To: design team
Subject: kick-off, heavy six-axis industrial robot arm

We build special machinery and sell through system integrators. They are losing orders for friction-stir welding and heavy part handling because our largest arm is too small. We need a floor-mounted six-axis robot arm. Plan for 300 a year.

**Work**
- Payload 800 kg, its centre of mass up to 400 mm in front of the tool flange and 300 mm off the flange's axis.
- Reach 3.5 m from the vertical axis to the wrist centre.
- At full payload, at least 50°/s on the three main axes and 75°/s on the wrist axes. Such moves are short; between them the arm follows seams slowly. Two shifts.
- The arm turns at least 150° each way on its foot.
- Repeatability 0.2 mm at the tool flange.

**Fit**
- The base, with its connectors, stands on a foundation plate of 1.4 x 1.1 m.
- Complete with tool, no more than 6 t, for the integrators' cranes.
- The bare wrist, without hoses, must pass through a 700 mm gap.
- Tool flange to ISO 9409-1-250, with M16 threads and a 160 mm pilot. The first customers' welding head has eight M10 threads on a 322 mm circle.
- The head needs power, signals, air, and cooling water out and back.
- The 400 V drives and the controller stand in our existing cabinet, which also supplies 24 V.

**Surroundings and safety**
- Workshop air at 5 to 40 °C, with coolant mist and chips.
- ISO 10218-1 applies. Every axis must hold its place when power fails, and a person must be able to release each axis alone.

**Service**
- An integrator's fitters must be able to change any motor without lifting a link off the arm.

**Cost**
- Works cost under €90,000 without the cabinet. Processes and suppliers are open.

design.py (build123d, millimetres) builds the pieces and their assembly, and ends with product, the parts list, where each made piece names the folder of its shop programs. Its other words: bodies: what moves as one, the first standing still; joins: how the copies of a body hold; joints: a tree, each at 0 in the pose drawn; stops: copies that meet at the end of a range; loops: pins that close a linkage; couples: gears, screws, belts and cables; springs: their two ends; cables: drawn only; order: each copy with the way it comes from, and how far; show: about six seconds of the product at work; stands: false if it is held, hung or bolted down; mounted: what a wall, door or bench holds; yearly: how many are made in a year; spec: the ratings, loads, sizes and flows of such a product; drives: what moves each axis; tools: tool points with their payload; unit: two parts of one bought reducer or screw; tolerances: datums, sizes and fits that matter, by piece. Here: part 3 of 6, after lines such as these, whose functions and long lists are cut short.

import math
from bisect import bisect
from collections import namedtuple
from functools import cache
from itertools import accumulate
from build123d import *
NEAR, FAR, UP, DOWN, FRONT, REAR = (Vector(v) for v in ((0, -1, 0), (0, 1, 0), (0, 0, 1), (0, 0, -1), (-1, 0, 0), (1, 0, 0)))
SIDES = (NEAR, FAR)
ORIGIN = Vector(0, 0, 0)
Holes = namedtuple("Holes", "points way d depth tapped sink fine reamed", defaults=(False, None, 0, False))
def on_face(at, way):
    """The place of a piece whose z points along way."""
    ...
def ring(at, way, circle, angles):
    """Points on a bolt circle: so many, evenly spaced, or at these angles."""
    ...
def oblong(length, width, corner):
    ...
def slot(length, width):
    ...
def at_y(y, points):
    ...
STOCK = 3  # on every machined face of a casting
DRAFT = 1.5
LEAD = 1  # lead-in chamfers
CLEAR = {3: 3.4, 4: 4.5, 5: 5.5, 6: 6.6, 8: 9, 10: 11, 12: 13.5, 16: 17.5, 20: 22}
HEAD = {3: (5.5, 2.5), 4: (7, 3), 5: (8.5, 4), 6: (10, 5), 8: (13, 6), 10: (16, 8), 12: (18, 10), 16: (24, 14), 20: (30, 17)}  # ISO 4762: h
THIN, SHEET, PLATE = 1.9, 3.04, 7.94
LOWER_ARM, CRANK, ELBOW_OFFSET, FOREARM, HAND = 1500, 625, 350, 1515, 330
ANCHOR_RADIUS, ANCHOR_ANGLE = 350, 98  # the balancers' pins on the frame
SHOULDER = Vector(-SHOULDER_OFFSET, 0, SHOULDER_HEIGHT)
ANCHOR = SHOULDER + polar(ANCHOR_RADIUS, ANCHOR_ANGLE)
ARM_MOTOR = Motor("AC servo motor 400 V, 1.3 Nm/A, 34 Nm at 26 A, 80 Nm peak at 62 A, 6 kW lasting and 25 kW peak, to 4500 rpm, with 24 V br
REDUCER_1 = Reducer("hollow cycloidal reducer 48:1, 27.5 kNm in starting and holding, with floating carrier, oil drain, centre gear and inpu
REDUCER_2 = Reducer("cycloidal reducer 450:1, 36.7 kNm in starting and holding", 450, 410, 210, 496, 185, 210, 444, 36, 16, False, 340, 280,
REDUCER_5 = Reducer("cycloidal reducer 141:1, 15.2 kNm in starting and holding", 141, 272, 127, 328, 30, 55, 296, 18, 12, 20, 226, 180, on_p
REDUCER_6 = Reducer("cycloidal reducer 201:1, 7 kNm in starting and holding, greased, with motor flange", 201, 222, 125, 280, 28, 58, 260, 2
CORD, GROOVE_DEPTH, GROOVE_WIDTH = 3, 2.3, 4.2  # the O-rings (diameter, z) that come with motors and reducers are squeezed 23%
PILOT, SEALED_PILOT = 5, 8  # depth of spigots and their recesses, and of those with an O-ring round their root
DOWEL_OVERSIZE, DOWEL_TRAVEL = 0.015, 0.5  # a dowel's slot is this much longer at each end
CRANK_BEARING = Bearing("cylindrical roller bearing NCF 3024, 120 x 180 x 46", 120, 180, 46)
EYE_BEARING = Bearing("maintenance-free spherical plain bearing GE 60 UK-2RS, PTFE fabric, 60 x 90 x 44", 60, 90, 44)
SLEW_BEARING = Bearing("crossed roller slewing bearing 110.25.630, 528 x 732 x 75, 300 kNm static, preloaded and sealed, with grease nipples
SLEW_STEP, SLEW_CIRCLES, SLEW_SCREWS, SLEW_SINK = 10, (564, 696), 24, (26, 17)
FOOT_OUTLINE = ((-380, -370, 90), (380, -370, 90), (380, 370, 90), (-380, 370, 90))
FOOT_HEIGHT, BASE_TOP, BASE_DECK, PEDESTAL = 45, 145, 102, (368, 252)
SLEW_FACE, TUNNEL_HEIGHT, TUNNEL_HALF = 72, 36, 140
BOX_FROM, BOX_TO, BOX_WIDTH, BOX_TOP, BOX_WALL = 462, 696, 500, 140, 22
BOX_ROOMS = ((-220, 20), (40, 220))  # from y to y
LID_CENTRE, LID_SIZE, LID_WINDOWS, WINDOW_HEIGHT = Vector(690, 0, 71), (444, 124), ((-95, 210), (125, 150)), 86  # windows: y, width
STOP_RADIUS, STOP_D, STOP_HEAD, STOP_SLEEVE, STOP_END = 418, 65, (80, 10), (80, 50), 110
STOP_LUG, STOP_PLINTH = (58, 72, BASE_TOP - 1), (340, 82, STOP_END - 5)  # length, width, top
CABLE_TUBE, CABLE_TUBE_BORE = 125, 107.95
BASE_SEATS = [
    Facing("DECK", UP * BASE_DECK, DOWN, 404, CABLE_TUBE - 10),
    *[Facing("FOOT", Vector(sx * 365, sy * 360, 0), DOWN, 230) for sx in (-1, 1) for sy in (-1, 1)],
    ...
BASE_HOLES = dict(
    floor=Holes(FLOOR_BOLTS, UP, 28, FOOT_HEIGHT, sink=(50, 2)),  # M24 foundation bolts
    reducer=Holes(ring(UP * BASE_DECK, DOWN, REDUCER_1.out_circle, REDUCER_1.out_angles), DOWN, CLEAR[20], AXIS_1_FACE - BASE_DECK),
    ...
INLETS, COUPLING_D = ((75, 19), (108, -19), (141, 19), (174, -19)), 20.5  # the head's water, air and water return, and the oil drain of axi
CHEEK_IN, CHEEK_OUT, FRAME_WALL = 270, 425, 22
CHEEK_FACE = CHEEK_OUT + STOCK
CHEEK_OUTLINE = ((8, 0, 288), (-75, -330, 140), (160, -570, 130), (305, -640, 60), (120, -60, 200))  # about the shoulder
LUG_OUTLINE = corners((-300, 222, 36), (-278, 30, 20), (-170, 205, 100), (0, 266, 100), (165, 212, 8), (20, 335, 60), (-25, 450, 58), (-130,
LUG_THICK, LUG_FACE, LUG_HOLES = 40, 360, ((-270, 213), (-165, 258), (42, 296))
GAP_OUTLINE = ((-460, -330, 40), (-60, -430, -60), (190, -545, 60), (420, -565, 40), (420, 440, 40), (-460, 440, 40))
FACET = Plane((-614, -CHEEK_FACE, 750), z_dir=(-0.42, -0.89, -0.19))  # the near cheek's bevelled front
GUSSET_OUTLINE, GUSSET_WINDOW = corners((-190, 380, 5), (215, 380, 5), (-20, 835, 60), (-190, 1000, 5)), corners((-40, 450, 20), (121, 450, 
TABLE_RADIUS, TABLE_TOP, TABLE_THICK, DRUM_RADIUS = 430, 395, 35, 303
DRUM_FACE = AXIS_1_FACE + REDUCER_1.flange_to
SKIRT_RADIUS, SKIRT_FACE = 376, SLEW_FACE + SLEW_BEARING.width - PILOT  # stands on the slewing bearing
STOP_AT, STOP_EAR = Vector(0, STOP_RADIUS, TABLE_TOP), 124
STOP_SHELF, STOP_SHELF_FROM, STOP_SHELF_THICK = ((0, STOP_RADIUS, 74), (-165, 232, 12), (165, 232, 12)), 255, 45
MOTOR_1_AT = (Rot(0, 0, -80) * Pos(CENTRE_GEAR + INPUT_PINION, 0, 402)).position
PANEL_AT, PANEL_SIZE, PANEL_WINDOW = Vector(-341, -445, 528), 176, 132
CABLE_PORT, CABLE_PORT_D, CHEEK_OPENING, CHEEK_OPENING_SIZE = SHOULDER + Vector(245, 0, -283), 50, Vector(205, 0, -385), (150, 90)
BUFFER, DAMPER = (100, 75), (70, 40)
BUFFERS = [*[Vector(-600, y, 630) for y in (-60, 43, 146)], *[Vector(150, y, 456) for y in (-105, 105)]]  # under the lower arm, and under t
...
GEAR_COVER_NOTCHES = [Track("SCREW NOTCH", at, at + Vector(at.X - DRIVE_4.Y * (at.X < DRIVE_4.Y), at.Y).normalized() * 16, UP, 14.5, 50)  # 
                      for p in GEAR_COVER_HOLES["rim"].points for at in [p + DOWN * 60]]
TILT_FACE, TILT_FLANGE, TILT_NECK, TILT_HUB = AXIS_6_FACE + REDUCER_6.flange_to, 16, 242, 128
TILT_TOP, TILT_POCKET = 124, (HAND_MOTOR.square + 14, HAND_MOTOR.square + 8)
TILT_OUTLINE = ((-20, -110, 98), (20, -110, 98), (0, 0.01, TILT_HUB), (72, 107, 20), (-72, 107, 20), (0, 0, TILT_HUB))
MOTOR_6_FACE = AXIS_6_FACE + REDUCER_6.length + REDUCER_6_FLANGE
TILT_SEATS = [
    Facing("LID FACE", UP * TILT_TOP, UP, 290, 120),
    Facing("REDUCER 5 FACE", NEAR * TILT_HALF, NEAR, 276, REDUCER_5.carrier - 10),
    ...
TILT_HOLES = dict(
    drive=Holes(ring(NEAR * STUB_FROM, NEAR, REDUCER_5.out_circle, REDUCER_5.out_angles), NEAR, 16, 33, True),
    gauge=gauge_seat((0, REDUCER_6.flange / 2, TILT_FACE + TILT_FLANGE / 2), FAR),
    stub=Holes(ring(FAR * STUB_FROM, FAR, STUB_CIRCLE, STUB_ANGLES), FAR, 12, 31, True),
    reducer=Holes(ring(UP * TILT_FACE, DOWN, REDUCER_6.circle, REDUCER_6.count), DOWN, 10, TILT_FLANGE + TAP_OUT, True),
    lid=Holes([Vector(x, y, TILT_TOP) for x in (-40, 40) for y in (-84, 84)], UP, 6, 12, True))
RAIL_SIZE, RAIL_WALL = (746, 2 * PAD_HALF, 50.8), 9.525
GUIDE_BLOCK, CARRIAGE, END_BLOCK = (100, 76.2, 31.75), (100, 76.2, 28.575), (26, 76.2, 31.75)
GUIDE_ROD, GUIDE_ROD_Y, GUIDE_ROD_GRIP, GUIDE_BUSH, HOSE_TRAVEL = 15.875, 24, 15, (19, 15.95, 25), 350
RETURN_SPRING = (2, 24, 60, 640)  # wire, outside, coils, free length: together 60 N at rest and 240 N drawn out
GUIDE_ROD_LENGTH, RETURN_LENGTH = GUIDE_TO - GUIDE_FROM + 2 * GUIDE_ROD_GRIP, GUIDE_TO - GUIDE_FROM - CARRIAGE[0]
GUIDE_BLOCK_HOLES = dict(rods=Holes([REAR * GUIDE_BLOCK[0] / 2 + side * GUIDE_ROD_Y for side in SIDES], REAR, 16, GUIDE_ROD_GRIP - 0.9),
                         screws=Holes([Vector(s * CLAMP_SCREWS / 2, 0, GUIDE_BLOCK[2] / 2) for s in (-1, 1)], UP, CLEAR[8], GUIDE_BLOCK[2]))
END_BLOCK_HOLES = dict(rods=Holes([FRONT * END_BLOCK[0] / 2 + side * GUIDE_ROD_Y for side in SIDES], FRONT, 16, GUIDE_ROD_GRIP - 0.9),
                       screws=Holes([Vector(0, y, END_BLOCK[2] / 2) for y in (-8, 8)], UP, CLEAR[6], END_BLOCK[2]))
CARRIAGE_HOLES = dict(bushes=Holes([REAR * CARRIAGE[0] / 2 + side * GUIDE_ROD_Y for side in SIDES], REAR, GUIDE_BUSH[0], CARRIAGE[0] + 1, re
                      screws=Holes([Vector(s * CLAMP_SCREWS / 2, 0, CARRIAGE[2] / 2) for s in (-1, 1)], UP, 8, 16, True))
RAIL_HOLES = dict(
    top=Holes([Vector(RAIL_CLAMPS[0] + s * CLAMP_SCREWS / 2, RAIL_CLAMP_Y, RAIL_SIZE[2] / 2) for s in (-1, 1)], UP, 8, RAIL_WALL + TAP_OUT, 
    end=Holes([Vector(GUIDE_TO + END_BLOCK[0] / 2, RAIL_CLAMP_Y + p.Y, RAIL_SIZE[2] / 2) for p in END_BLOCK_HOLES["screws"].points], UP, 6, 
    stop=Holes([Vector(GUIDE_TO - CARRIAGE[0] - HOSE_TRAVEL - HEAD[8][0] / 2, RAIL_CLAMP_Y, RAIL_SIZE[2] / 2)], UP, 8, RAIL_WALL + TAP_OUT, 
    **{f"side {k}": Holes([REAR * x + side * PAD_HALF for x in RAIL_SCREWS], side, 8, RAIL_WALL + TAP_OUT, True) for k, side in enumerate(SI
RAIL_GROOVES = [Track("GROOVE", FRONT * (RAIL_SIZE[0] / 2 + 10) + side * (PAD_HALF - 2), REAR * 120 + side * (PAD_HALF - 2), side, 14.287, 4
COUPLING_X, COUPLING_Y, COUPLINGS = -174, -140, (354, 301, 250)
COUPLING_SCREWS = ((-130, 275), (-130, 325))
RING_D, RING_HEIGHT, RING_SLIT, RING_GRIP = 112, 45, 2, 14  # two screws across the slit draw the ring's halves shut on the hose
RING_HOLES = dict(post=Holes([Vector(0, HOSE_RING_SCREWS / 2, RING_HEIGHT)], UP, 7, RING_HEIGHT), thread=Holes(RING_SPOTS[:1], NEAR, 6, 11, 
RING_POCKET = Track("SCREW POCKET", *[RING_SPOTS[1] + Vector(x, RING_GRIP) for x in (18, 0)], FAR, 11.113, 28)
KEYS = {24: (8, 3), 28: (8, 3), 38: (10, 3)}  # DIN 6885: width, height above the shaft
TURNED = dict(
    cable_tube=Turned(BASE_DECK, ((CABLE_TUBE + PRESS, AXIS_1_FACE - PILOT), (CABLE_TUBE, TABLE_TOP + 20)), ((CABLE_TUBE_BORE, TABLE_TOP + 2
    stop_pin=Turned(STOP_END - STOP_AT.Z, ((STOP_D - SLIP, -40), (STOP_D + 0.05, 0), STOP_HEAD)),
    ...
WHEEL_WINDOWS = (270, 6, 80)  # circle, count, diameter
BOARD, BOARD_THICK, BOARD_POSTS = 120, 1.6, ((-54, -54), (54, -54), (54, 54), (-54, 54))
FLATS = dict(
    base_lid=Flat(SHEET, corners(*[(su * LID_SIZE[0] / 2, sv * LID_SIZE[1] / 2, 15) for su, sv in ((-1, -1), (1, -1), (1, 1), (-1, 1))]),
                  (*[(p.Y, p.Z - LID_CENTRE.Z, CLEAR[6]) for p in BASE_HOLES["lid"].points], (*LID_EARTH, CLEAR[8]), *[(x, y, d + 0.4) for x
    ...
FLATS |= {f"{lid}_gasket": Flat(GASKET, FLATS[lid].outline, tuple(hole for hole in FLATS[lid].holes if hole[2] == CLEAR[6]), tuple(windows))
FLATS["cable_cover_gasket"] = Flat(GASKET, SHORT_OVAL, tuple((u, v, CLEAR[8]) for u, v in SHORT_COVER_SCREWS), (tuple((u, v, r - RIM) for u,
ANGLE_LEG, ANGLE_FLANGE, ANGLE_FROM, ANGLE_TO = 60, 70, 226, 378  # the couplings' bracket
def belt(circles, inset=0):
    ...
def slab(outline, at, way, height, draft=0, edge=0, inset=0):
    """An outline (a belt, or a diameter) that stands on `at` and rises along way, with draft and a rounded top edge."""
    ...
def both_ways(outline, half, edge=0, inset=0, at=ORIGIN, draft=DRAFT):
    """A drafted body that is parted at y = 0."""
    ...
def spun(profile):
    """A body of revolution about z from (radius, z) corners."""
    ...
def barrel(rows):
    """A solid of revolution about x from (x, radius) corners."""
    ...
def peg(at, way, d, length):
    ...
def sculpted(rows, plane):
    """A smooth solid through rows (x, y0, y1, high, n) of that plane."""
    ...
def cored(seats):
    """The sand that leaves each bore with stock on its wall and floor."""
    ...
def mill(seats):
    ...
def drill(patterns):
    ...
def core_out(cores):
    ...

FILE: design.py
# ================================================================ castings
@cache
def base_skin():
    deck, pilot = SLEW_FACE + STOCK, SLEW_BEARING.bore / 2 + 2
    with BuildPart() as skin:
        add(slab(FOOT_OUTLINE, UP * 4, UP, FOOT_HEIGHT - 4, 5, 8))
        add(spun([(0, 4), (PEDESTAL[0] + 4, 4), (PEDESTAL[0], FOOT_HEIGHT), (330, deck), (pilot + 0.5, deck), (pilot, deck + 4), (pilot - 5, deck + 8), (PEDESTAL[1], BASE_TOP + STOCK), (0, BASE_TOP + STOCK)]))
        add(slab(oblong(BOX_TO - BOX_FROM, BOX_WIDTH, 24), Vector((BOX_FROM + BOX_TO) / 2, 0, 4), UP, BOX_TOP - 4, DRAFT, 6))
        add(slab(oblong(220, 2 * (TUNNEL_HALF + BOX_WALL + 8), 24), Vector(400, 0, 4), UP, SLEW_FACE - 8, 5, 6))
        add(slab(oblong(*STOP_PLINTH[:2], 30), Vector(0, -STOP_RADIUS, 4), UP, STOP_PLINTH[2] - 4, DRAFT))
        add(slab(oblong(*STOP_LUG[:2], 8), Vector(0, -STOP_RADIUS, STOP_PLINTH[2]), UP, STOP_LUG[2] - STOP_PLINTH[2], DRAFT, 4))
        add([slab(oblong(170, 160, 60), Vector(sx * 365, sy * 360, 4), DOWN, 4 + STOCK, 10) for sx in (-1, 1) for sy in (-1, 1)])
    return skin.part


@cache
def base_cores():
    under = spun([(0, 0), (330, 0), (312, TUNNEL_HEIGHT), (228, TUNNEL_HEIGHT), (212, BASE_DECK - STOCK), (0, BASE_DECK - STOCK)])
    front, rear = BOX_FROM + BOX_WALL, LID_CENTRE.X - BOX_WALL + 4
    rooms = [slab(oblong(rear - front, b - a, 20), Vector((front + rear) / 2, (a + b) / 2, 0), UP, BOX_TOP - BOX_WALL, 3) for a, b in BOX_ROOMS]
    tunnels = [slab(oblong(300, b - a, 12), Vector(400, (a + b) / 2, 0), UP, TUNNEL_HEIGHT - 1, 5) for a, b in ((-TUNNEL_HALF, BOX_ROOMS[0][1] - 1), (BOX_ROOMS[1][0] + 1, TUNNEL_HALF))]
    windows = [slab(oblong(width, WINDOW_HEIGHT, 12), LID_CENTRE + Vector(20, y, 0), FRONT, 64) for y, width in LID_WINDOWS]
    return [under, *rooms, *tunnels, *windows, *cored(BASE_SEATS)]


def make_base():
    with BuildPart() as base:
        add(base_skin())
        core_out(base_cores())
        mill(BASE_SEATS)
        drill(BASE_HOLES)
    return base.part


def cheeks(inset=0):
    """Both cheeks and the tray between them as one block, with the bevel on their fronts."""
    with BuildPart() as block:
        add(both_ways(CHEEK_OUTLINE, CHEEK_FACE - inset, 0 if inset else 20, inset, SHOULDER))
        for flip in (1, -1):
            facet = Plane((FACET.origin.X, FACET.origin.Y * flip, FACET.origin.Z), z_dir=(FACET.z_dir.X, FACET.z_dir.Y * flip, FACET.z_dir.Z))
            split(bisect_by=facet.offset(-inset), keep=Keep.BOTTOM)
    return block.solid()


def frame_gap(grown=0):
    return both_ways(GAP_OUTLINE, CHEEK_IN + grown, 0 if grown else 16, -grown, SHOULDER, 0)


@cache
def frame_skin():
    under = TABLE_TOP - TABLE_THICK
    with BuildPart() as skin:
        add(cheeks())
        add(frame_gap(), mode=Mode.SUBTRACT)
        add(spun([(0, DRUM_FACE - STOCK), (DRUM_RADIUS + 12, DRUM_FACE - STOCK), (DRUM_RADIUS + 22, SKIRT_FACE - STOCK), (SKIRT_RADIUS, SKIRT_FACE - STOCK), (SKIRT_RADIUS, 190), (DRUM_RADIUS, 255),
                  (DRUM_RADIUS, under - 6), (DRUM_RADIUS + 8, under), (TABLE_RADIUS - 30, under), (TABLE_RADIUS - 25, under - 25),
                  (TABLE_RADIUS, under - 25), (TABLE_RADIUS, TABLE_TOP - 8), (TABLE_RADIUS - 8, TABLE_TOP), (0, TABLE_TOP)]))
        add(slab(266, Vector(MOTOR_1_AT.X, MOTOR_1_AT.Y, TABLE_TOP - 10), UP, MOTOR_1_AT.Z + STOCK + 10 - TABLE_TOP))
        add(slab(176, Vector(MOTOR_1_AT.X, MOTOR_1_AT.Y, under + 5), DOWN, 85))  # the pinion's pocket
        add(slab(STOP_SHELF, UP * STOP_SHELF_FROM, UP, STOP_SHELF_THICK))
        add(slab(STOP_EAR, STOP_AT, DOWN, TABLE_THICK + 25))
        add([slab(BUFFER[0], Vector(p.X, p.Y, TABLE_TOP - 5), UP, p.Z - TABLE_TOP + 5) for p in BUFFERS[3:]])
        add(both_ways(BACK_POST, BUFFER[0] / 2, at=FAR * BACK_BUFFER.Y, draft=0))
        add(AT_POST * slab(POST_OUTLINE, NEAR * (CHEEK_IN + 10), FAR, POST_WIDTH + 10))
        add(slab(GUSSET_OUTLINE, FAR * (CHEEK_IN + 10), FAR, 30) - slab(GUSSET_WINDOW, FAR * CHEEK_IN, FAR, 50))
        for side in SIDES:
            add(slab(LUG_OUTLINE, SHOULDER + side * CHEEK_IN, side, LUG_THICK, edge=8))
            add(Pos(ANCHOR) * Rot(0, -ANCHOR_ANGLE, 0) * slab(((-60, 0, ANCHOR_BOSS / 2), (0, 0, ANCHOR_BOSS / 2)), side * CHEEK_IN, side, LUG_FACE + STOCK - CHEEK_IN))
        add(slab(oblong(PANEL_SIZE + 10, PANEL_SIZE + 10, 16), PANEL_AT + FAR * 35, NEAR, 35 + STOCK, 5))
        add([slab(44, SHOULDER + Vector(x, 10 - CHEEK_FACE, z), NEAR, 20, 10) for x, z in ((-54, -330), (-54, -424), (270, -413))])
        add(slab(oblong(44, 96, 10), SHOULDER + Vector(0, 10 - CHEEK_FACE, -492), NEAR, 16, 5, 2))  # pad for the rating plate
    return skin.part


@cache
def frame_cores():
    under = TABLE_TOP - TABLE_THICK
    with BuildPart() as room:
        add(cheeks(FRAME_WALL))
        add(frame_gap(FRAME_WALL), mode=Mode.SUBTRACT)
        add(peg(SHOULDER + NEAR * 500, FAR, REDUCER_2.circle + 32, 1000), mode=Mode.SUBTRACT)
        add(peg(ORIGIN, UP, 2 * DRUM_RADIUS - 20, TABLE_TOP - 6), mode=Mode.SUBTRACT)
    gear_room = peg(UP * (DRUM_FACE + REDUCER_GUIDE), UP, REDUCER_1.body + 10, under - DRUM_FACE - REDUCER_GUIDE)
    reliefs = [peg(SHOULDER + side * (CHEEK_IN - 1), side, REDUCER_2.body + 4, CHEEK_OUT - REDUCER_GUIDE - CHEEK_IN + 1) for side in SIDES]
    pinion_room = peg(MOTOR_1_AT + UP * 5, DOWN, 120, 105)
    post_pocket = peg(Vector(-512, -CHEEK_IN, 660), FAR, 56, POST_WIDTH + 1)
    ports = [peg(UP * (under - 5), UP, CABLE_TUBE + 10, 45), slab(oblong(PANEL_WINDOW, PANEL_WINDOW, 10), PANEL_AT + NEAR * (STOCK + 1), FAR, 70),
             *[peg(CABLE_PORT + side * (CHEEK_FACE + 1), -side, CABLE_PORT_D, 40) for side in SIDES],
             *[slab(slot(*CHEEK_OPENING_SIZE), SHOULDER + CHEEK_OPENING + side * (CHEEK_IN - 1), side, 30) for side in SIDES]]  # cable ways
    return [room.part, gear_room, pinion_room, post_pocket, *[peg(Vector(p.X, p.Y, under - 1), UP, 64, 48) for p in BUFFERS[3:]], *reliefs, *ports, *cored(FRAME_SEATS)]


def make_frame():
    with BuildPart() as frame:
        add(frame_skin())
        core_out(frame_cores())
        mill(FRAME_SEATS)
        drill(FRAME_HOLES)
    return frame.part


@cache
def motor_flange_skin():
    low, rim = -PILOT - STOCK, FLANGE_RIM + STOCK
    return spun([(87, 20), (168, 14), (174, low), (195, low), (196, -STOCK), (FLANGE_D / 2, -STOCK), (FLANGE_D / 2 - 1, rim), (203, rim), (200, FLANGE_DOME - 4), (195, FLANGE_DOME),
                 (144, FLANGE_DOME), (139, FLANGE_PAD + STOCK), (88, FLANGE_PAD + STOCK)])


def make_motor_flange():
    with BuildPart() as flange:
        add(motor_flange_skin())
        mill(FLANGE_SEATS)
        drill(FLANGE_HOLES)
    return flange.part


def arm_section(row, inset):
    x, rear, front, far, near = row
    rear, front, far, near, lean = rear + inset, front - inset, far + inset, near - inset, math.tan(math.radians(DRAFT))
    with BuildSketch(Plane.YZ.offset(x)) as outline:
        Polygon((rear, 0), (rear - lean * far, far), (front + lean * far, far), (front, 0), (front - lean * near, near), (rear + lean * near, near), align=None)
        fillet([v for v in outline.vertices() if abs(v.Y) > 1], ARM_CORNER - inset)
    return outline.sketch.face()


def arm_beam(inset=0):
    """Lofted from pivot to pivot, with a barrel at each end."""
    sections = [arm_section(row, inset) for row in ARM_ROWS]
    with BuildPart() as beam:
        loft(sections)
        for k, way in ((0, UP), (-1, DOWN)):
            middle = Vector(ARM_ROWS[k][0], sum(ARM_ROWS[k][1:3]) / 2)
            revolve(sections[k].split(Plane(middle, z_dir=FAR)), Axis(middle, way), 180)
    return Plane.XZ * beam.solid()


@cache
def lower_arm_skin():
    with BuildPart() as skin:
        add(arm_beam())
        add(slab(374, FAR * 130, FAR, HUB_FAR + STOCK - 130, DRAFT))
        add(slab(256, NEAR * 120, NEAR, HUB_NEAR + STOCK - 120, 3))
        add([slab(226, ARM_TIP + side * 150, side, FORK_OUT + STOCK - 150, DRAFT) for side in SIDES])
        add(AT_ARM_LUG * both_ways(ARM_LUG, ARM_LUG_HALF, at=FAR * BACK_BUFFER.Y, draft=0))
        add(AT_FOLDED * slab(FOLDED_PAD, ORIGIN, NEAR, FOLDED_WIDTH))
        add(AT_STRETCHED * both_ways(STRETCHED_PAD, 118, draft=0))
        add(slab(slot(*ARM_PLUG_SIZE), Vector(ARM_PLUG[0], -155, ARM_PLUG[1]), NEAR, ARM_PLUG_FACE - 155, 10, inset=-12))
    return skin.part


@cache
def lower_arm_cores():
    with BuildPart() as room:
        add(arm_beam(ARM_WALL))
        add(peg(NEAR * 300, FAR, CRANK_BEARING.outer + 44, 600), mode=Mode.SUBTRACT)
        add(peg(FAR * 196, FAR, 330, 100), mode=Mode.SUBTRACT)
        add(peg(ARM_TIP + NEAR * 300, FAR, 216, 600), mode=Mode.SUBTRACT)
    fork = both_ways(FORK_OUTLINE, FORK_IN, 20)
    ports = [slab(slot(*ARM_PLUG_SIZE), Vector(ARM_PLUG[0], -130, ARM_PLUG[1]), NEAR, ARM_PLUG_FACE - 129), slab(slot(*ARM_PORT_SIZE), ARM_PORT + UP * 40, DOWN, 100)]
    return [*room.solids().sort_by(SortBy.VOLUME)[-1:], fork, *ports, peg(ORIGIN, FAR, HUB_BORE, HUB_FAR), *cored(LOWER_ARM_SEATS)]


def make_lower_arm():
    with BuildPart() as arm:
        add(lower_arm_skin())
        core_out(lower_arm_cores())
        mill(LOWER_ARM_SEATS)
        drill(LOWER_ARM_HOLES)
    return arm.part


def crank_block(inset=0):
    with BuildPart() as block:
        with BuildSketch() as plan:
            Polygon(*CRANK_PLAN, align=None)
            fillet(plan.vertices().filter_by_position(Axis.X, 0, 500), 40)
            if inset:
                offset(amount=-inset)
        extrude(amount=300, both=True)
        add(slab(CRANK_OUTLINE, NEAR * 260, FAR, 450, inset=inset), mode=Mode.INTERSECT)
        if not inset:
            flanks = [f for f in block.faces() if abs(f.normal_at().Y) < 1e-6]
            fillet([e for e in block.edges() if sum(e in f.edges() for f in flanks) == 1], 14)
    return block.solid()


@cache
def crank_skin():
    with BuildPart() as skin:
        add([crank_block(), slab(CRANK_WEB, NEAR * (CRANK_BACK - 2), NEAR, HUB_FAR + 4 - CRANK_BACK)])
        add(AT_CRANK_LUG * slab(CRANK_LUG, NEAR * (CRANK_BACK - 2), NEAR, HUB_FAR + 4 - CRANK_BACK))
    return skin.part


@cache
def crank_cores():
    pocket = CRANK_SEATS[-1]
    middle, length = (pocket.start + pocket.end) / 2, (pocket.end - pocket.start).length + SLOT_WIDTH
    with BuildPart() as room:
        add(crank_block(CRANK_WALL))
        split(bisect_by=Plane.YZ.offset(CRANK_NECK))
        add(slab(slot(length, SLOT_WIDTH), middle + DOWN * 150, UP, 400, inset=-CRANK_WALL + STOCK), mode=Mode.SUBTRACT)
        add(both_ways(CRANK_SCOOP, SCOOP_HALF + CRANK_WALL - 2, inset=2 - CRANK_WALL, draft=0), mode=Mode.SUBTRACT)
        add([peg(Vector(CRANK, -200, 0), FAR, 100, 400), *[peg(p, DOWN, 46, 100) for p in WEIGHT_SCREWS]], mode=Mode.SUBTRACT)
    window = slab(slot(80, 60), Vector(425, -30, -110), DOWN, 110)  # lets the core out
    return [*room.solids().sort_by(SortBy.VOLUME)[-1:], slab(slot(length, SLOT_WIDTH), middle + DOWN * 50, UP, 300, inset=STOCK), both_ways(CRANK_SCOOP, SCOOP_HALF, draft=0), window, *cored(CRANK_SEATS)]


def make_crank():
    with BuildPart() as crank:
        add(crank_skin())
        core_out(crank_cores())
        mill(CRANK_SEATS)
        drill(CRANK_HOLES)
    return crank.part


@cache
def counterweight_skin():
    upward = Plane(ORIGIN, x_dir=UP, z_dir=FAR)
    with BuildPart() as crescent:
        add(sculpted(WEIGHT_ROWS, upward))
        split(bisect_by=WEIGHT_FACE)
        add(spun(WEIGHT_HOLLOW), mode=Mode.SUBTRACT)
    with BuildPart() as skin:
        add(WRAPPED * crescent.solid())
        split(bisect_by=Plane(WEIGHT_GATE, z_dir=FRONT))
        split(bisect_by=Plane.XY.offset(WEIGHT_SOLE))
        core_out([both_ways(outline, half, 12, at=FAR * y, draft=0) for outline, y, half in WEIGHT_SLOTS])
        for side in SIDES:
            add(slab(WEIGHT_SCOOP, side * 380, -side, 380 - SCOOP_FLOOR, 12, 18, -22), mode=Mode.SUBTRACT)
        add(both_ways(NOSE_OUTLINE, CRANK_HALF + 6, 6))
        core_out([slab(38, p + UP * (WEIGHT_GRIP + STOCK), UP, 80, -DRAFT) for p in WEIGHT_SCREWS])
        add(both_ways(ROD_CHANNEL, ROD_HALF + 14, 12, draft=0), mode=Mode.SUBTRACT)
        add(both_ways(CRANK_NOTCH, CRANK_HALF + 10, 6, draft=0), mode=Mode.SUBTRACT)
    return skin.part


def make_counterweight():
    with BuildPart() as weight:
        add(counterweight_skin())
        mill(WEIGHT_SEATS)
        drill(WEIGHT_HOLES)
    return weight.part

@cache
def rod_skin():
    with BuildPart() as skin:
        add(both_ways(ROD_OUTLINE, ROD_HALF, 8, draft=3))
        for side in SIDES:
            add(slab(ROD_OUTLINE, side * (ROD_HALF + 1), -side, ROD_HALF + 1 - ROD_WEB, 16, 8, ROD_FLANGE), mode=Mode.SUBTRACT)
            add([slab(142, REAR * x + side * 10, side, ROD_EYE + STOCK - 10, 8) for x in (0, LOWER_ARM)])
        add(both_ways(ROD_EAR_D, ROD_HALF, 4, at=ROD_EAR, draft=3))
        add(both_ways(slot(70, 40), 20, at=Vector(1351, 0, -57), draft=-5), mode=Mode.SUBTRACT)  # lifting eye
    return skin.part


def make_parallel_rod():
    with BuildPart() as rod:
        add(rod_skin())
        core_out(cored(ROD_SEATS))
        mill(ROD_SEATS)
        drill(ROD_HOLES)
    return rod.part


@cache
def balancer_head_skin():
    with BuildPart() as skin:
        add(barrel(((CAN_TOP - CAN_SPIGOT - STOCK, CAN_FIT / 2 + STOCK - 0.5), (CAN_TOP - STOCK, CAN_FIT / 2 + STOCK), (CAN_TOP - STOCK, CAN_D / 2), (-84, CAN_D / 2 - 0.6), (-80, CAN_D / 2 - 4), (-77, 20))))
        add(both_ways(HEAD_OUTLINE, EYE_HALF - 2, 5, draft=3))
        add(both_ways(120, EYE_HALF + STOCK, draft=3))
        add(both_ways(22, EYE_HALF, at=REAR * 84, draft=-5), mode=Mode.SUBTRACT)  # lifting eye
    return skin.part


def make_balancer_head():
    with BuildPart() as head:
        add(balancer_head_skin())
        core_out(cored(BALANCER_HEAD_SEATS))
        mill(BALANCER_HEAD_SEATS)
        drill(BALANCER_HEAD_HOLES)
    return head.part


@cache
def balancer_eye_skin():
    with BuildPart() as skin:
        add(both_ways(((0, 0, 65), (60, 0, 48)), EYE_HALF - 2, 5, draft=3))
        add(both_ways(120, EYE_HALF + STOCK, draft=3))
        add(barrel(((66, 20), (76, 52), (84, 59), (SOCKET_TOP + STOCK, 66), (SOCKET_TOP + STOCK + 2, 10))))
    return skin.part


def make_balancer_eye():
    with BuildPart() as eye:
        add(balancer_eye_skin())
        core_out(cored(BALANCER_EYE_SEATS))
        mill(BALANCER_EYE_SEATS)
        drill(BALANCER_EYE_HOLES)
    return eye.part


@cache
def arm_housing_skin():
    with BuildPart() as skin:
        add(both_ways(BLOCK_OUTLINE, BLOCK_HALF, 14))
        core_out([Pos(LEVER_BEVEL_AT + side * BLOCK_HALF) * Rot(side.Y * LEVER_BEVEL_ANGLE, 0, 0) * slab(oblong(*LEVER_BEVEL, 8), ORIGIN, side, 16, -40) for side in SIDES])
        add(slab(LEVER_RECESS, LEVER_AT + NEAR * (BLOCK_HALF - PAD_HEIGHT), NEAR, 2 * PAD_HEIGHT, -30), mode=Mode.SUBTRACT)
        add(barrel(BARREL))
        add([slab(232, ELBOW_AT + side * (BLOCK_HALF - 15), side, HUB_HALF + STOCK - BLOCK_HALF + 15, 22, inset=4) for side in SIDES])
        add(both_ways(oblong(380, 90, 12), PAD_HALF, 5, at=Vector(-10, 0, PAD_TOP - 45)))
        add(slab(GEAR_CASE, REAR * (PLATE_FRONT - STOCK), REAR, HOUSING_REAR - PLATE_FRONT + 2 * STOCK))
        add(both_ways(oblong(50, 56, 10), 140, 5, at=Vector(-208, 0, -128)))  # calibration lug
        add([slab(28, Vector(x, -140, z), NEAR, high, 5, 2) for x, z, high in ((-180, 57, 22), (-222, 0, 37))])
        add([slab(32, p, side, 2 * PAD_HEIGHT, 10) for side in SIDES for p in at_y(side.Y * (BLOCK_HALF - PAD_HEIGHT), HOUSING_PADS)])
    return skin.part


@cache
def arm_housing_cores():
    with BuildPart() as room:
        add(both_ways(BLOCK_ROOM, BLOCK_HALF - HOUSING_WALL, 8))
        add(peg(FRONT * 300, REAR, 316, 600), mode=Mode.SUBTRACT)
        add(both_ways(LEVER_SCOOP, BLOCK_HALF, inset=-18, draft=0), mode=Mode.SUBTRACT)
    window = slab(slot(130, 70), Vector(105, 60, -225), FAR, BLOCK_HALF - 59)  # on the far side
    lever_slot = both_ways(oblong(260, 300, 20), SLOT_WIDTH / 2 - STOCK, 10, at=LEVER_AT + REAR * 5)
    return [barrel(BARREL_ROOM), room.part, window, lever_slot, both_ways(LEVER_SCOOP, SCOOP_HALF, draft=0), *cored(HOUSING_SEATS)]


def make_arm_housing():
    with BuildPart() as housing:
        add(arm_housing_skin())
        core_out(arm_housing_cores())
        mill(HOUSING_SEATS)
        drill(HOUSING_HOLES)
    return housing.part


@cache
def gear_cover_skin():
    with BuildPart() as room:
        add(slab(GEAR_CASE, DOWN * (STOCK + 1), UP, GEAR_COVER_DEPTH + STOCK + 1 - GEAR_COVER_WALL, 2, 60, GEAR_COVER_WALL))
        add([slab(40, p, DOWN, GEAR_COVER_DEPTH + 10, DRAFT) for p in GEAR_COVER_HOLES["rim"].points], mode=Mode.SUBTRACT)
        add([slab(140, UP * GEAR_COVER_DEPTH, DOWN, 24, 10), *[slab(40, p, DOWN, 16, 10) for p in GEAR_COVER_HOLES["plugs"].points]], mode=Mode.SUBTRACT)
    with BuildPart() as skin:
        add(slab(GEAR_CASE, DOWN * STOCK, UP, GEAR_COVER_DEPTH + STOCK, 2, 70))
        add(room.part, mode=Mode.SUBTRACT)
    return skin.part


def gear_cover_cores():
    return [peg(UP * (GEAR_COVER_DEPTH - 25), UP, 88, 26), *cored(GEAR_COVER_SEATS)]


def make_gear_cover():
    with BuildPart() as cover:
        add(gear_cover_skin())
        core_out(gear_cover_cores())
        mill(GEAR_COVER_SEATS + GEAR_COVER_NOTCHES)
        drill(GEAR_COVER_HOLES)
    return cover.part


@cache
def arm_tube_skin():
    with BuildPart() as skin:
        add(barrel(TUBE_SKIN))
        add(slab(HATCH_OUTLINE, NEAR * 85, NEAR, HATCH_FACE - 85, 10, 3, -14))
        add(slab(30, Vector(-455, -50, 84), NEAR, 38, 5, 2))
        add(both_ways(oblong(40, 50, 6), 22, 4, at=Vector(-274, 0, -132)))  # calibration lug
    return skin.part


def arm_tube_cores():
    return [barrel(TUBE_ROOM), slab(slot(*HATCH_WINDOW), Vector(TUBE_CLIP.X, -60, 0), NEAR, HATCH_FACE - 59)]


def make_arm_tube():
    with BuildPart() as tube:
        add(arm_tube_skin())
        core_out(arm_tube_cores())
        core_out([on_face(ORIGIN, REAR) * spun(cut) for cut in TUBE_TURNING])
        drill(TUBE_HOLES)
    return tube.part


@cache
def wrist_housing_skin():
    with BuildPart() as skin:
        add(barrel(WRIST_CONE))
        add(slab(OVAL, ORIGIN, NEAR, WRIST_FACE + STOCK, 1.2, inset=-6))
        add(slab(SHORT_OVAL, ORIGIN, FAR, WRIST_FACE + STOCK, 1.2, inset=-6))
        add(slab(BULGE_OUTLINE, ORIGIN, FAR, WRIST_GAP + 42, 1.2, 20))
    return skin.part


@cache
def wrist_housing_cores(rim=RIM):
    floor = GEAR_ROOM_FLOOR + STOCK
    with BuildPart() as gap:
        add(both_ways(WRIST_GAP_OUTLINE, WRIST_GAP, 15, draft=0))
        add(peg(NEAR * (REDUCER_5_FACE - STOCK), NEAR, REDUCER_5.flange + 4, 20), mode=Mode.SUBTRACT)
    with BuildPart() as room:
        add([slab(OVAL, NEAR * WRIST_WALL, NEAR, floor, inset=WRIST_WALL - 2), slab(SHORT_OVAL, NEAR * 40, FAR, 40 + WRIST_GAP, edge=12, inset=WRIST_WALL)])
        add(both_ways(WRIST_GAP_OUTLINE, WRIST_FACE, inset=-WRIST_WALL, draft=0), mode=Mode.SUBTRACT)
        add(barrel(WRIST_ROOM))
        add(slab(oblong(2000, 600, 10), NEAR * (floor - 28), FAR, 500), mode=Mode.INTERSECT)
    motor_way = peg(MOTOR_5_AT + NEAR * (floor - 28), FAR, MOTOR_PLATE_PILOT + 4, 2 * floor - 20)
    rooms = [slab(oval, side * (WRIST_FACE + STOCK + 1), -side, WRIST_FACE + STOCK + 1 - deep, edge=6, inset=rim) for side, oval, deep in ((NEAR, OVAL, floor), (FAR, SHORT_OVAL, floor - 15))]
    return [gap.part, room.part, motor_way, rooms[0], rooms[1] - peg(FAR * WRIST_GAP, FAR, 216, STUB_SEAT - WRIST_GAP), *cored(WRIST_SEATS)]


def make_wrist_housing():
    with BuildPart() as housing:
        add(wrist_housing_skin())
        core_out(wrist_housing_cores())
        mill([*WRIST_SEATS, REDUCER_5_MOUTH])
        drill(WRIST_HOLES)
    return housing.part


def side_cover_room(oval):
    with BuildPart() as room:
        loft([Pos(0, 0, z) * belt(oval, inset) for z, inset in ((-STOCK, RIM - 2), (17, RIM + 3), (28, 84))], ruled=True)
    return room.part


@cache
def side_cover_skin(oval):
    """A rim that rises in a shallow slope to a flat panel."""
    with BuildPart() as skin:
        loft([Pos(0, 0, z) * belt(oval, inset) for z, inset in ((-STOCK, 0), (15, 1), (20, 4), (23, 10), (35, 72), (39, 80), (COVER_HEIGHT, 88))], ruled=True)
        add(side_cover_room(oval), mode=Mode.SUBTRACT)
        if oval == OVAL:
            add([slab(40, p + DOWN * 5, DOWN, 15, 10) for p in COVER_PLUGS + COVER_HOLES["mounts"].points])
    return skin.part


def make_wrist_cover():
    with BuildPart() as cover:
        add(side_cover_skin(OVAL))
        mill(COVER_SEATS)
        drill(COVER_HOLES)
    return cover.part


def make_cable_cover():
    with BuildPart() as cover:
        add(side_cover_skin(SHORT_OVAL))
        mill(SHORT_COVER_SEATS)
        drill(SHORT_COVER_HOLES)
    return cover.part


@cache
def tilt_housing_skin():
    with BuildPart() as skin:
        add(both_ways(TILT_OUTLINE, TILT_HALF + STOCK, 6))
        add(spun([(0, TILT_FACE - STOCK), (REDUCER_6.flange / 2, TILT_FACE - STOCK), (REDUCER_6.flange / 2, TILT_FACE + TILT_FLANGE), (TILT_NECK / 2, TILT_FACE + TILT_FLANGE), (TILT_NECK / 2, -143), (TILT_NECK / 2 - 4, -139), (0, -139)]))
    return skin.part


def tilt_housing_cores():
    return [slab(oblong(*TILT_POCKET, 8), UP * (MOTOR_6_FACE - 5), UP, TILT_TOP - MOTOR_6_FACE + 15),
            slab(oblong(30, 40, 6), FAR * 68, UP, TILT_TOP + 10), peg(NEAR * 60, NEAR, 100, 45), peg(FAR * 60, FAR, STUB_BORE, 45), *cored(TILT_SEATS)]


def make_tilt_housing():
    with BuildPart() as housing:
        add(tilt_housing_skin())
        core_out(tilt_housing_cores())
        mill(TILT_SEATS)
        drill(TILT_HOLES)
    return housing.part


# ================================================================ turned pieces and gears
def stepped(start, steps, sign, lead=LEAD):
    """The (radius, z) corners of a row of steps. Corners that stand out get their lead-in: sign is 1 outside, -1 in a bore."""
    points, sizes = [], [d if isinstance(d, tuple) else (d, d) for d, _ in steps]
    for k, ((first, last), (_, end)) in enumerate(zip(sizes, steps)):
        rises = [sign * (first - sizes[k - 1][1]) if k else 9, sign * (last - sizes[k + 1][0]) if k < len(steps) - 1 else 9]
        a, b = (lead if rise > 4.5 and first else 0 for rise in rises)
        points += [(first / 2 - sign * a, start), (first / 2, start + a), (last / 2, end - b), (last / 2 - sign * b, end)]
        start = end
    return [p for k, p in enumerate(points) if p != points[k - 1]]


def turned(name):
    start, outside, inside, holes, lead, blend = TURNED[name]
    end = outside[-1][1]
    bore = stepped(start, inside, -1) if inside else [(0, start), (0, end)]
    with BuildPart() as piece:
        with BuildSketch(Plane.XZ) as profile:
            Polygon(*stepped(start, outside, 1, lead), *bore[::-1], align=None)
            if blend:
                fillet(profile.vertices().filter_by_position(Axis.Y, blend[0] - 0.1, blend[0] + 0.1).sort_by(Axis.X)[0], blend[1])
        revolve(axis=Axis.Z)
        if holes:
            drill(holes)
    return piece.part


def tooth_outline(gear):
    """Involute teeth; the first gap lies half a pitch from +x."""
    pitch, angle = gear.module * gear.teeth / 2, math.radians(20)
    base, root, tip = pitch * math.cos(angle), pitch - 1.25 * gear.module, pitch + gear.module
    blend = 2.4 * gear.module / math.sqrt(gear.teeth)  # the fillet that the hob leaves at the root

    def flank(gap, side):
        points = []
        for r in (root, *(root + blend + (tip - root - blend) * k / 6 for k in range(7))):
            roll = math.acos(min(base / r, 1))
            half = (math.pi * gear.module / 2 + gear.backlash) / (2 * pitch) - (math.tan(angle) - angle) + math.tan(roll) - roll - blend / root * (r == root)
            points.append(Vector(r, 0).rotate(Axis.Z, 360 * (gap + 0.5) / gear.teeth + side * math.degrees(half)))
        return points

    edges = []
    for gap in range(gear.teeth):
        down, up = flank(gap, -1)[::-1], flank(gap, 1)
        edges += [Edge.make_spline(down[:-1]), Edge.make_tangent_arc(down[-1], down[-1] - up[0], down[-2]), Edge.make_line(down[-1], up[0]),
                  Edge.make_tangent_arc(up[0], up[0] - down[-1], up[1]), Edge.make_spline(up[1:]), Edge.make_tangent_arc(up[-1], UP.cross(up[-1]), flank(gap + 1, -1)[-1])]
    return Wire(edges)


def key_on(shaft, start, length, play=0):
    width, proud = KEYS[shaft]
    return Solid.make_box(shaft / 2 + proud + 6 * play, width + play, length, Plane((0, -(width + play) / 2, start)))


def spur_gear(name, gear, keyed=False, windows=None):
    web = gear.module * (gear.teeth / 2 - 2)
    with BuildPart() as wheel:
        add(turned(name))
        Cylinder(web, 4 * gear.width, mode=Mode.INTERSECT)
        if keyed:
            add(key_on(ARM_MOTOR.shaft, -40, 100, 0.05), mode=Mode.SUBTRACT)
        if windows:
            with PolarLocations(windows[0] / 2, windows[1]):
                Hole(windows[2] / 2)
        extrude(Face(tooth_outline(gear), [Wire.make_circle(web)]), gear.width, dir=UP)
    return wheel.part


def make_cable_tube():
    return turned("cable_tube")


def make_stop_pin():
    return turned("stop_pin")


def make_crank_shaft():
    return turned("crank_shaft")


def make_crank_spacer():
    return turned("crank_spacer")


def make_crank_pin():
    return turned("crank_pin")


def make_lever_pin():
    return turned("lever_pin")


def make_elbow_shaft():
    return turned("elbow_shaft")


def make_elbow_cap():
    return turned("elbow_cap")


def make_balancer_pin():
    return turned("balancer_pin")


def make_balancer_cap():
    return turned("balancer_cap")


def make_gland():
    return turned("gland")


def make_piston():
    return turned("piston")


def make_guide_ring():
    return turned("guide_ring")


def make_motor_bell():
    return turned("motor_bell")


def make_arm_shaft():
    return turned("arm_shaft")


def make_wheel_hub():
    return turned("wheel_hub")


def make_idler_pin():
    return turned("idler_pin")


def make_motor_plate():
    return turned("motor_plate")


def make_tilt_stub():
    return turned("tilt_stub")


def make_tool_flange():
    return turned("tool_flange")


def make_adapter():
    return turned("adapter")


def make_hose_ring():
    """One of the ring's two like halves."""
    with BuildPart() as half:
        add(turned("hose_ring"))
        split(bisect_by=Plane(FAR * RING_SLIT / 2, z_dir=FAR))
        mill([RING_POCKET])
        drill(RING_HOLES)
    return half.part


def make_pinion_4():
    return spur_gear("pinion_4", PINION_4)


def make_wheel_4():
    return spur_gear("wheel_4", WHEEL_4, windows=WHEEL_WINDOWS)


def make_pinion_5():
    return spur_gear("pinion_5", PINION_5, keyed=True)


def make_idler_5():
    return spur_gear("idler_5", IDLER_5)


def make_wheel_5():
    return spur_gear("wheel_5", WHEEL_5, keyed=True)


# ================================================================ sawn and coiled pieces
def tube(outer, bore, length):
    with BuildPart() as piece:
        with BuildSketch():
            Circle(outer / 2)
            Circle(bore / 2, mode=Mode.SUBTRACT)
        extrude(amount=length)
    return piece.part


def make_balancer_tube():
    return tube(CAN_D, CAN_BORE, CAN_LENGTH)


def make_stop_sleeve():
    return tube(SLEEVE_D, SLEEVE_D - 2 * SLEEVE_WALL, SLEEVE_LENGTH)


def fitted_length(name):
    return SPRING_TO - SPRING_FROM - 2 * SPRING_SEATS[name]


def spring(name):
    wire, outer, *_ = SPRINGS[name]
    return tube(outer, outer - 2 * wire, fitted_length(name))


def make_outer_spring():
    return spring("outer")


def make_middle_spring():
    return spring("middle")


def make_inner_spring():
    return spring("inner")


def make_pull_rod():
    with BuildPart() as rod:
        Cylinder(PULL_ROD_D / 2, PULL_ROD_LENGTH, align=(Align.CENTER, Align.CENTER, Align.MIN))
        drill(PULL_ROD_HOLES)
    return rod.part


def drilled_block(size, holes):
    with BuildPart() as block:
        Box(*size)
        drill(holes)
    return block.part


def make_guide_block():
    return drilled_block(GUIDE_BLOCK, GUIDE_BLOCK_HOLES)


def make_guide_riser():
    return drilled_block(GUIDE_RISER, GUIDE_RISER_HOLES)

def make_end_block():
    return drilled_block(END_BLOCK, END_BLOCK_HOLES)


def make_carriage():
    return drilled_block(CARRIAGE, CARRIAGE_HOLES)


def make_guide_rod():
    with BuildPart() as rod:
        Cylinder(GUIDE_ROD / 2, GUIDE_ROD_LENGTH, align=(Align.CENTER, Align.CENTER, Align.MIN))
    return rod.part


def make_return_spring():
    wire, outer, *_ = RETURN_SPRING
    return tube(outer, outer - 2 * wire, RETURN_LENGTH)


def make_rail():
    length, width, height = RAIL_SIZE
    with BuildPart() as rail:
        with BuildSketch(Plane.YZ):
            Rectangle(width, height)
            Rectangle(width - 2 * RAIL_WALL, height - 2 * RAIL_WALL, mode=Mode.SUBTRACT)
        extrude(amount=length / 2, both=True)
        mill(RAIL_GROOVES)
        drill(RAIL_HOLES)
    return rail.part


# ================================================================ sheet pieces and boards
def flat(name):
    thickness, outline, holes, windows, tapped = FLATS[name]
    with BuildPart() as piece:
        with BuildSketch():
            add(belt(outline)) if isinstance(outline, tuple) else Circle(outline / 2)
            for window in windows:
                add(belt(window), mode=Mode.SUBTRACT)
            for u, v, d in holes:
                with Locations((u, v)):
                    Circle(d / 2, mode=Mode.SUBTRACT)
        extrude(amount=thickness, dir=UP)
        if tapped:
            drill(tapped)
    return piece.part


def make_base_lid():
    return flat("base_lid")


def make_panel():
    return flat("panel")


def make_hatch():
    return flat("hatch")


def make_tilt_lid():
    return flat("tilt_lid")


def make_base_lid_gasket():
    return flat("base_lid_gasket")


def make_panel_gasket():
    return flat("panel_gasket")


def make_hatch_gasket():
    return flat("hatch_gasket")


def make_tilt_lid_gasket():
    return flat("tilt_lid_gasket")


def make_cable_cover_gasket():
    return flat("cable_cover_gasket")


def make_side_plate():
    return flat("side_plate")


def make_mast_plate():
    return flat("mast_plate")


def make_line_guide():
    return flat("line_guide")


def make_hose_bracket():
    return flat("hose_bracket")


def make_ring_bracket():
    return flat("ring_bracket")


def make_thrust_washer():
    return flat("thrust_washer")


def make_coupling_bracket():
    with BuildPart() as bracket:
        with BuildSketch(Plane.XZ.offset(-ANGLE_FROM)) as angle:
            Polygon((0, 0), (ANGLE_LEG, 0), (ANGLE_LEG, SHEET), (SHEET, SHEET), (SHEET, ANGLE_FLANGE), (0, ANGLE_FLANGE), align=None)
            fillet(angle.vertices().sort_by_distance((0, 0))[0], 2 * SHEET)
            fillet(angle.vertices().sort_by_distance((SHEET, SHEET))[0], SHEET)
        extrude(amount=ANGLE_TO - ANGLE_FROM, dir=FAR)
        drill(dict(screws=Holes([Vector(u - COUPLING_X, v, SHEET) for u, v in COUPLING_SCREWS], UP, CLEAR[6], SHEET),
                   couplings=Holes([Vector(SHEET, v, -COUPLING_Y - PAD_HALF - PLATE) for v in COUPLINGS], REAR, COUPLING_D, SHEET)))
    return bracket.part


def make_board():
    with BuildPart() as board:
        with BuildSketch():
            Rectangle(BOARD, BOARD)
            with Locations(*BOARD_POSTS):
                Circle(4.3 / 2, mode=Mode.SUBTRACT)
        extrude(amount=BOARD_THICK)
    return board.part


# ================================================================ bought pieces
@cache
def make_screw(d, length):
    """ISO 4762."""
    head, key = HEAD[d]
    with BuildPart() as screw:
        add(spun([(0, -length), (d / 2 - 0.6, -length), (d / 2, 0.6 - length), (d / 2, 0), (head / 2, 0), (head / 2, 0.9 * d), (0.44 * head, d), (0, d)]))
        with BuildSketch(Plane.XY.offset(d)):
            RegularPolygon(key / 2, 6, major_radius=False)
        extrude(amount=-0.55 * d, mode=Mode.SUBTRACT)
    return screw.part


def make_set_screw(d, length):
    """ISO 4026."""
    with BuildPart() as screw:
        add(spun([(0, -length), (d / 2 - 0.6, -length), (d / 2, 0.6 - length), (d / 2, 0), (0, 0)]))
        with BuildSketch():
            RegularPolygon(d / 4, 6, major_radius=False)
        extrude(amount=-0.6 * d, mode=Mode.SUBTRACT)
    return screw.part


def make_dowel(d, length):
    """ISO 8734, m6."""
    return spun([(0, 0), *stepped(0, ((d + DOWEL_OVERSIZE, length),), 1), (0, length)])


def make_grease_nipple():
    """DIN 71412 A."""
    with BuildPart() as nipple:
        add(spun([(0, -6), (4, -6), (4, 3), (2.4, 5), (3.25, 7), (2, 10), (0, 10)]))
        with BuildSketch():
            RegularPolygon(5.5, 6, major_radius=False)
        extrude(amount=3)
    return nipple.part


def make_drain_elbow():
    with BuildPart() as elbow:
        add([peg(ORIGIN, DOWN, 16, 12), slab(oblong(22, 22, 3), ORIGIN, UP, 28), peg(UP * 17, REAR, 13, 36)])
        add([peg(UP * 20, DOWN, 9, 32), peg(UP * 17, REAR, 8, 36)], mode=Mode.SUBTRACT)
    return elbow.part


def make_oil_plug():
    with BuildPart() as plug:
        add(spun([(0, -12), (8, -12), (8, 0), (10.5, 0), (10.5, 3), (0, 3)]))
        with BuildSketch(Plane.XY.offset(3)):
            RegularPolygon(4, 6, major_radius=False)
        extrude(amount=-7.5, mode=Mode.SUBTRACT)
    return plug.part


def make_drain_coupling():
    with BuildPart() as coupling:
        add(spun([(0, -12), (8, -12), (8, 0), (10.5, 0), (10.5, 8), (0, 8)]))
        with BuildSketch(Plane.XY.offset(8)) as cap:
            RegularPolygon(20, 6, major_radius=False)
            fillet(cap.vertices(), 8)
        extrude(amount=20)
    return coupling.part


@cache
def bearing_rings(size):
    """The outer ring, and the inner ring with its rollers. A taper bearing has its outer ring's back on z = 0."""
    bore, outer, width = size.bore / 2, size.outer / 2, size.width
    mean, roller, slope = (bore + outer) / 2, 0.22 * (outer - bore), math.tan(math.radians(size.lean))
    high = 0.8 * width if size.lean else width

    def race(z, side):
        return mean + slope * (z - width / 2) + side * roller * math.hypot(1, slope) + 0.05

    low, top = 0.16 * width, 0.84 * width
    with BuildPart() as cup:
        track = [(race(high, 1), high), (race(0, 1), 0)] if size.lean else [(mean + roller / 2, high), (mean + roller / 2, top), (race(top, 1), top), (race(low, 1), low), (mean + roller / 2, low), (mean + roller / 2, 0)]
        add(spun([(outer - LEAD, 0), (outer, LEAD), (outer, high - LEAD), (outer - LEAD, high), *track]))
    with BuildPart() as cone:
        first = 0.08 * width if size.lean else 0
        add(spun([(bore, first + LEAD), (bore + LEAD, first), (race(low, -0.6), first), (race(low, -0.6), low), (race(low, -0.95), low), (race(top, -0.95), top), (race(top, -0.4), top), (race(top, -0.4), width), (bore + LEAD, width), (bore, width - LEAD)]))
        with PolarLocations(mean, int(2.3 * mean / roller)):
            with Locations(Pos(0, 0, width / 2) * Rot(0, size.lean, 0)):
                Cylinder(roller, top - low - 0.1)
    return cup.part, cone.part


@cache
def slew_bearing_rings():
    """The outer ring, and the inner ring with its crossed rollers as one band"""
    bore, outer, width = SLEW_BEARING.bore / 2, SLEW_BEARING.outer / 2, SLEW_BEARING.width
    mean, middle = (bore + outer) / 2, width / 2
    with BuildPart() as outer_ring:
        add(spun([(mean + 2, SLEW_STEP), (outer, SLEW_STEP), (outer, width - LEAD), (outer - LEAD, width), (mean + 2, width), (mean + 2, middle + 15.1), (mean + 17.1, middle), (mean + 2, middle - 15.1)]))
        add([peg(UP * middle + side * (outer - 1), side, 7, 8) for side in SIDES])
        drill(dict(screws=Holes(ring(UP * SLEW_STEP, DOWN, SLEW_CIRCLES[1], SLEW_SCREWS), DOWN, CLEAR[16], width, sink=SLEW_SINK)))
    with BuildPart() as inner_ring:
        add(spun([(bore, LEAD), (bore + LEAD, 0), (mean - 2, 0), (mean - 2, middle - 19), (mean + 17, middle), (mean - 2, middle + 19), (mean - 2, width - SLEW_STEP), (bore, width - SLEW_STEP)]))
        add([peg(p, UP, 16, 32) for p in ring(ORIGIN, UP, SLEW_CIRCLES[0], SLEW_SCREWS)], mode=Mode.SUBTRACT)
    return outer_ring.part, inner_ring.part


def eye_bearing_rings():
    bore, outer, width = EYE_BEARING[1:4]
    with BuildPart() as shell:
        Cylinder(outer / 2, EYE_SHELL)
        Sphere(40.05, mode=Mode.SUBTRACT)
    with BuildPart() as ball:
        Sphere(40)
        Cylinder(outer, width, mode=Mode.INTERSECT)
        Hole(bore / 2)
    return shell.part, ball.part


def make_seal(shaft, outer, width):
    """A rotary shaft seal, its air side on z = 0 and its lip as it sits on the shaft."""
    a, b = shaft / 2, outer / 2
    wall = min(3, (b - a) / 4)
    return spun([(a + wall / 2, 0), (b, 0), (b, width), (b - wall, width), (b - wall, wall), (a + 1.5 * wall, wall), (a + 1.5 * wall, 0.8 * width), (a, 0.8 * width), (a, 0.6 * width)])


def make_end_cap(d, width):
    return spun([(0, 0), (d / 2, 0), (d / 2, -width), (d / 2 - 3, -width), (d / 2 - 3, -3), (0, -3)])


def make_lock_nut(d, outer, width):
    """DIN 981."""
    with BuildPart() as nut:
        add(spun([(d / 2, 0), (d / 2 + 9, 0), (outer / 2, 5), (outer / 2, width), (d / 2, width)]))
        with PolarLocations(outer / 2, 4):
            Box(8, 10, 3 * width, mode=Mode.SUBTRACT)
    return nut.part


def o_ring(d, z, inward):
    """An O-ring and its groove. inward is the way into the metal: along z under a face, or 0 round a spigot."""
    sunk = GROOVE_DEPTH - CORD / 2
    with BuildPart() as cord:
        with Locations((0, 0, z + inward * sunk)):
            Torus(d / 2 - sunk * (not inward), CORD / 2)
    if inward:
        return cord.part, Pos(0, 0, z + min(inward, 0) * GROOVE_DEPTH) * tube(d + GROOVE_WIDTH, d - GROOVE_WIDTH, GROOVE_DEPTH)
    return cord.part, Pos(0, 0, z - GROOVE_WIDTH / 2) * tube(d, d - 2 * GROOVE_DEPTH, GROOVE_WIDTH)


def make_root_ring(spigot):
    """The O-ring round the root of a spigot, in a step under z = 0."""
    return o_ring(spigot + GROOVE_WIDTH, 0, -1)[0]
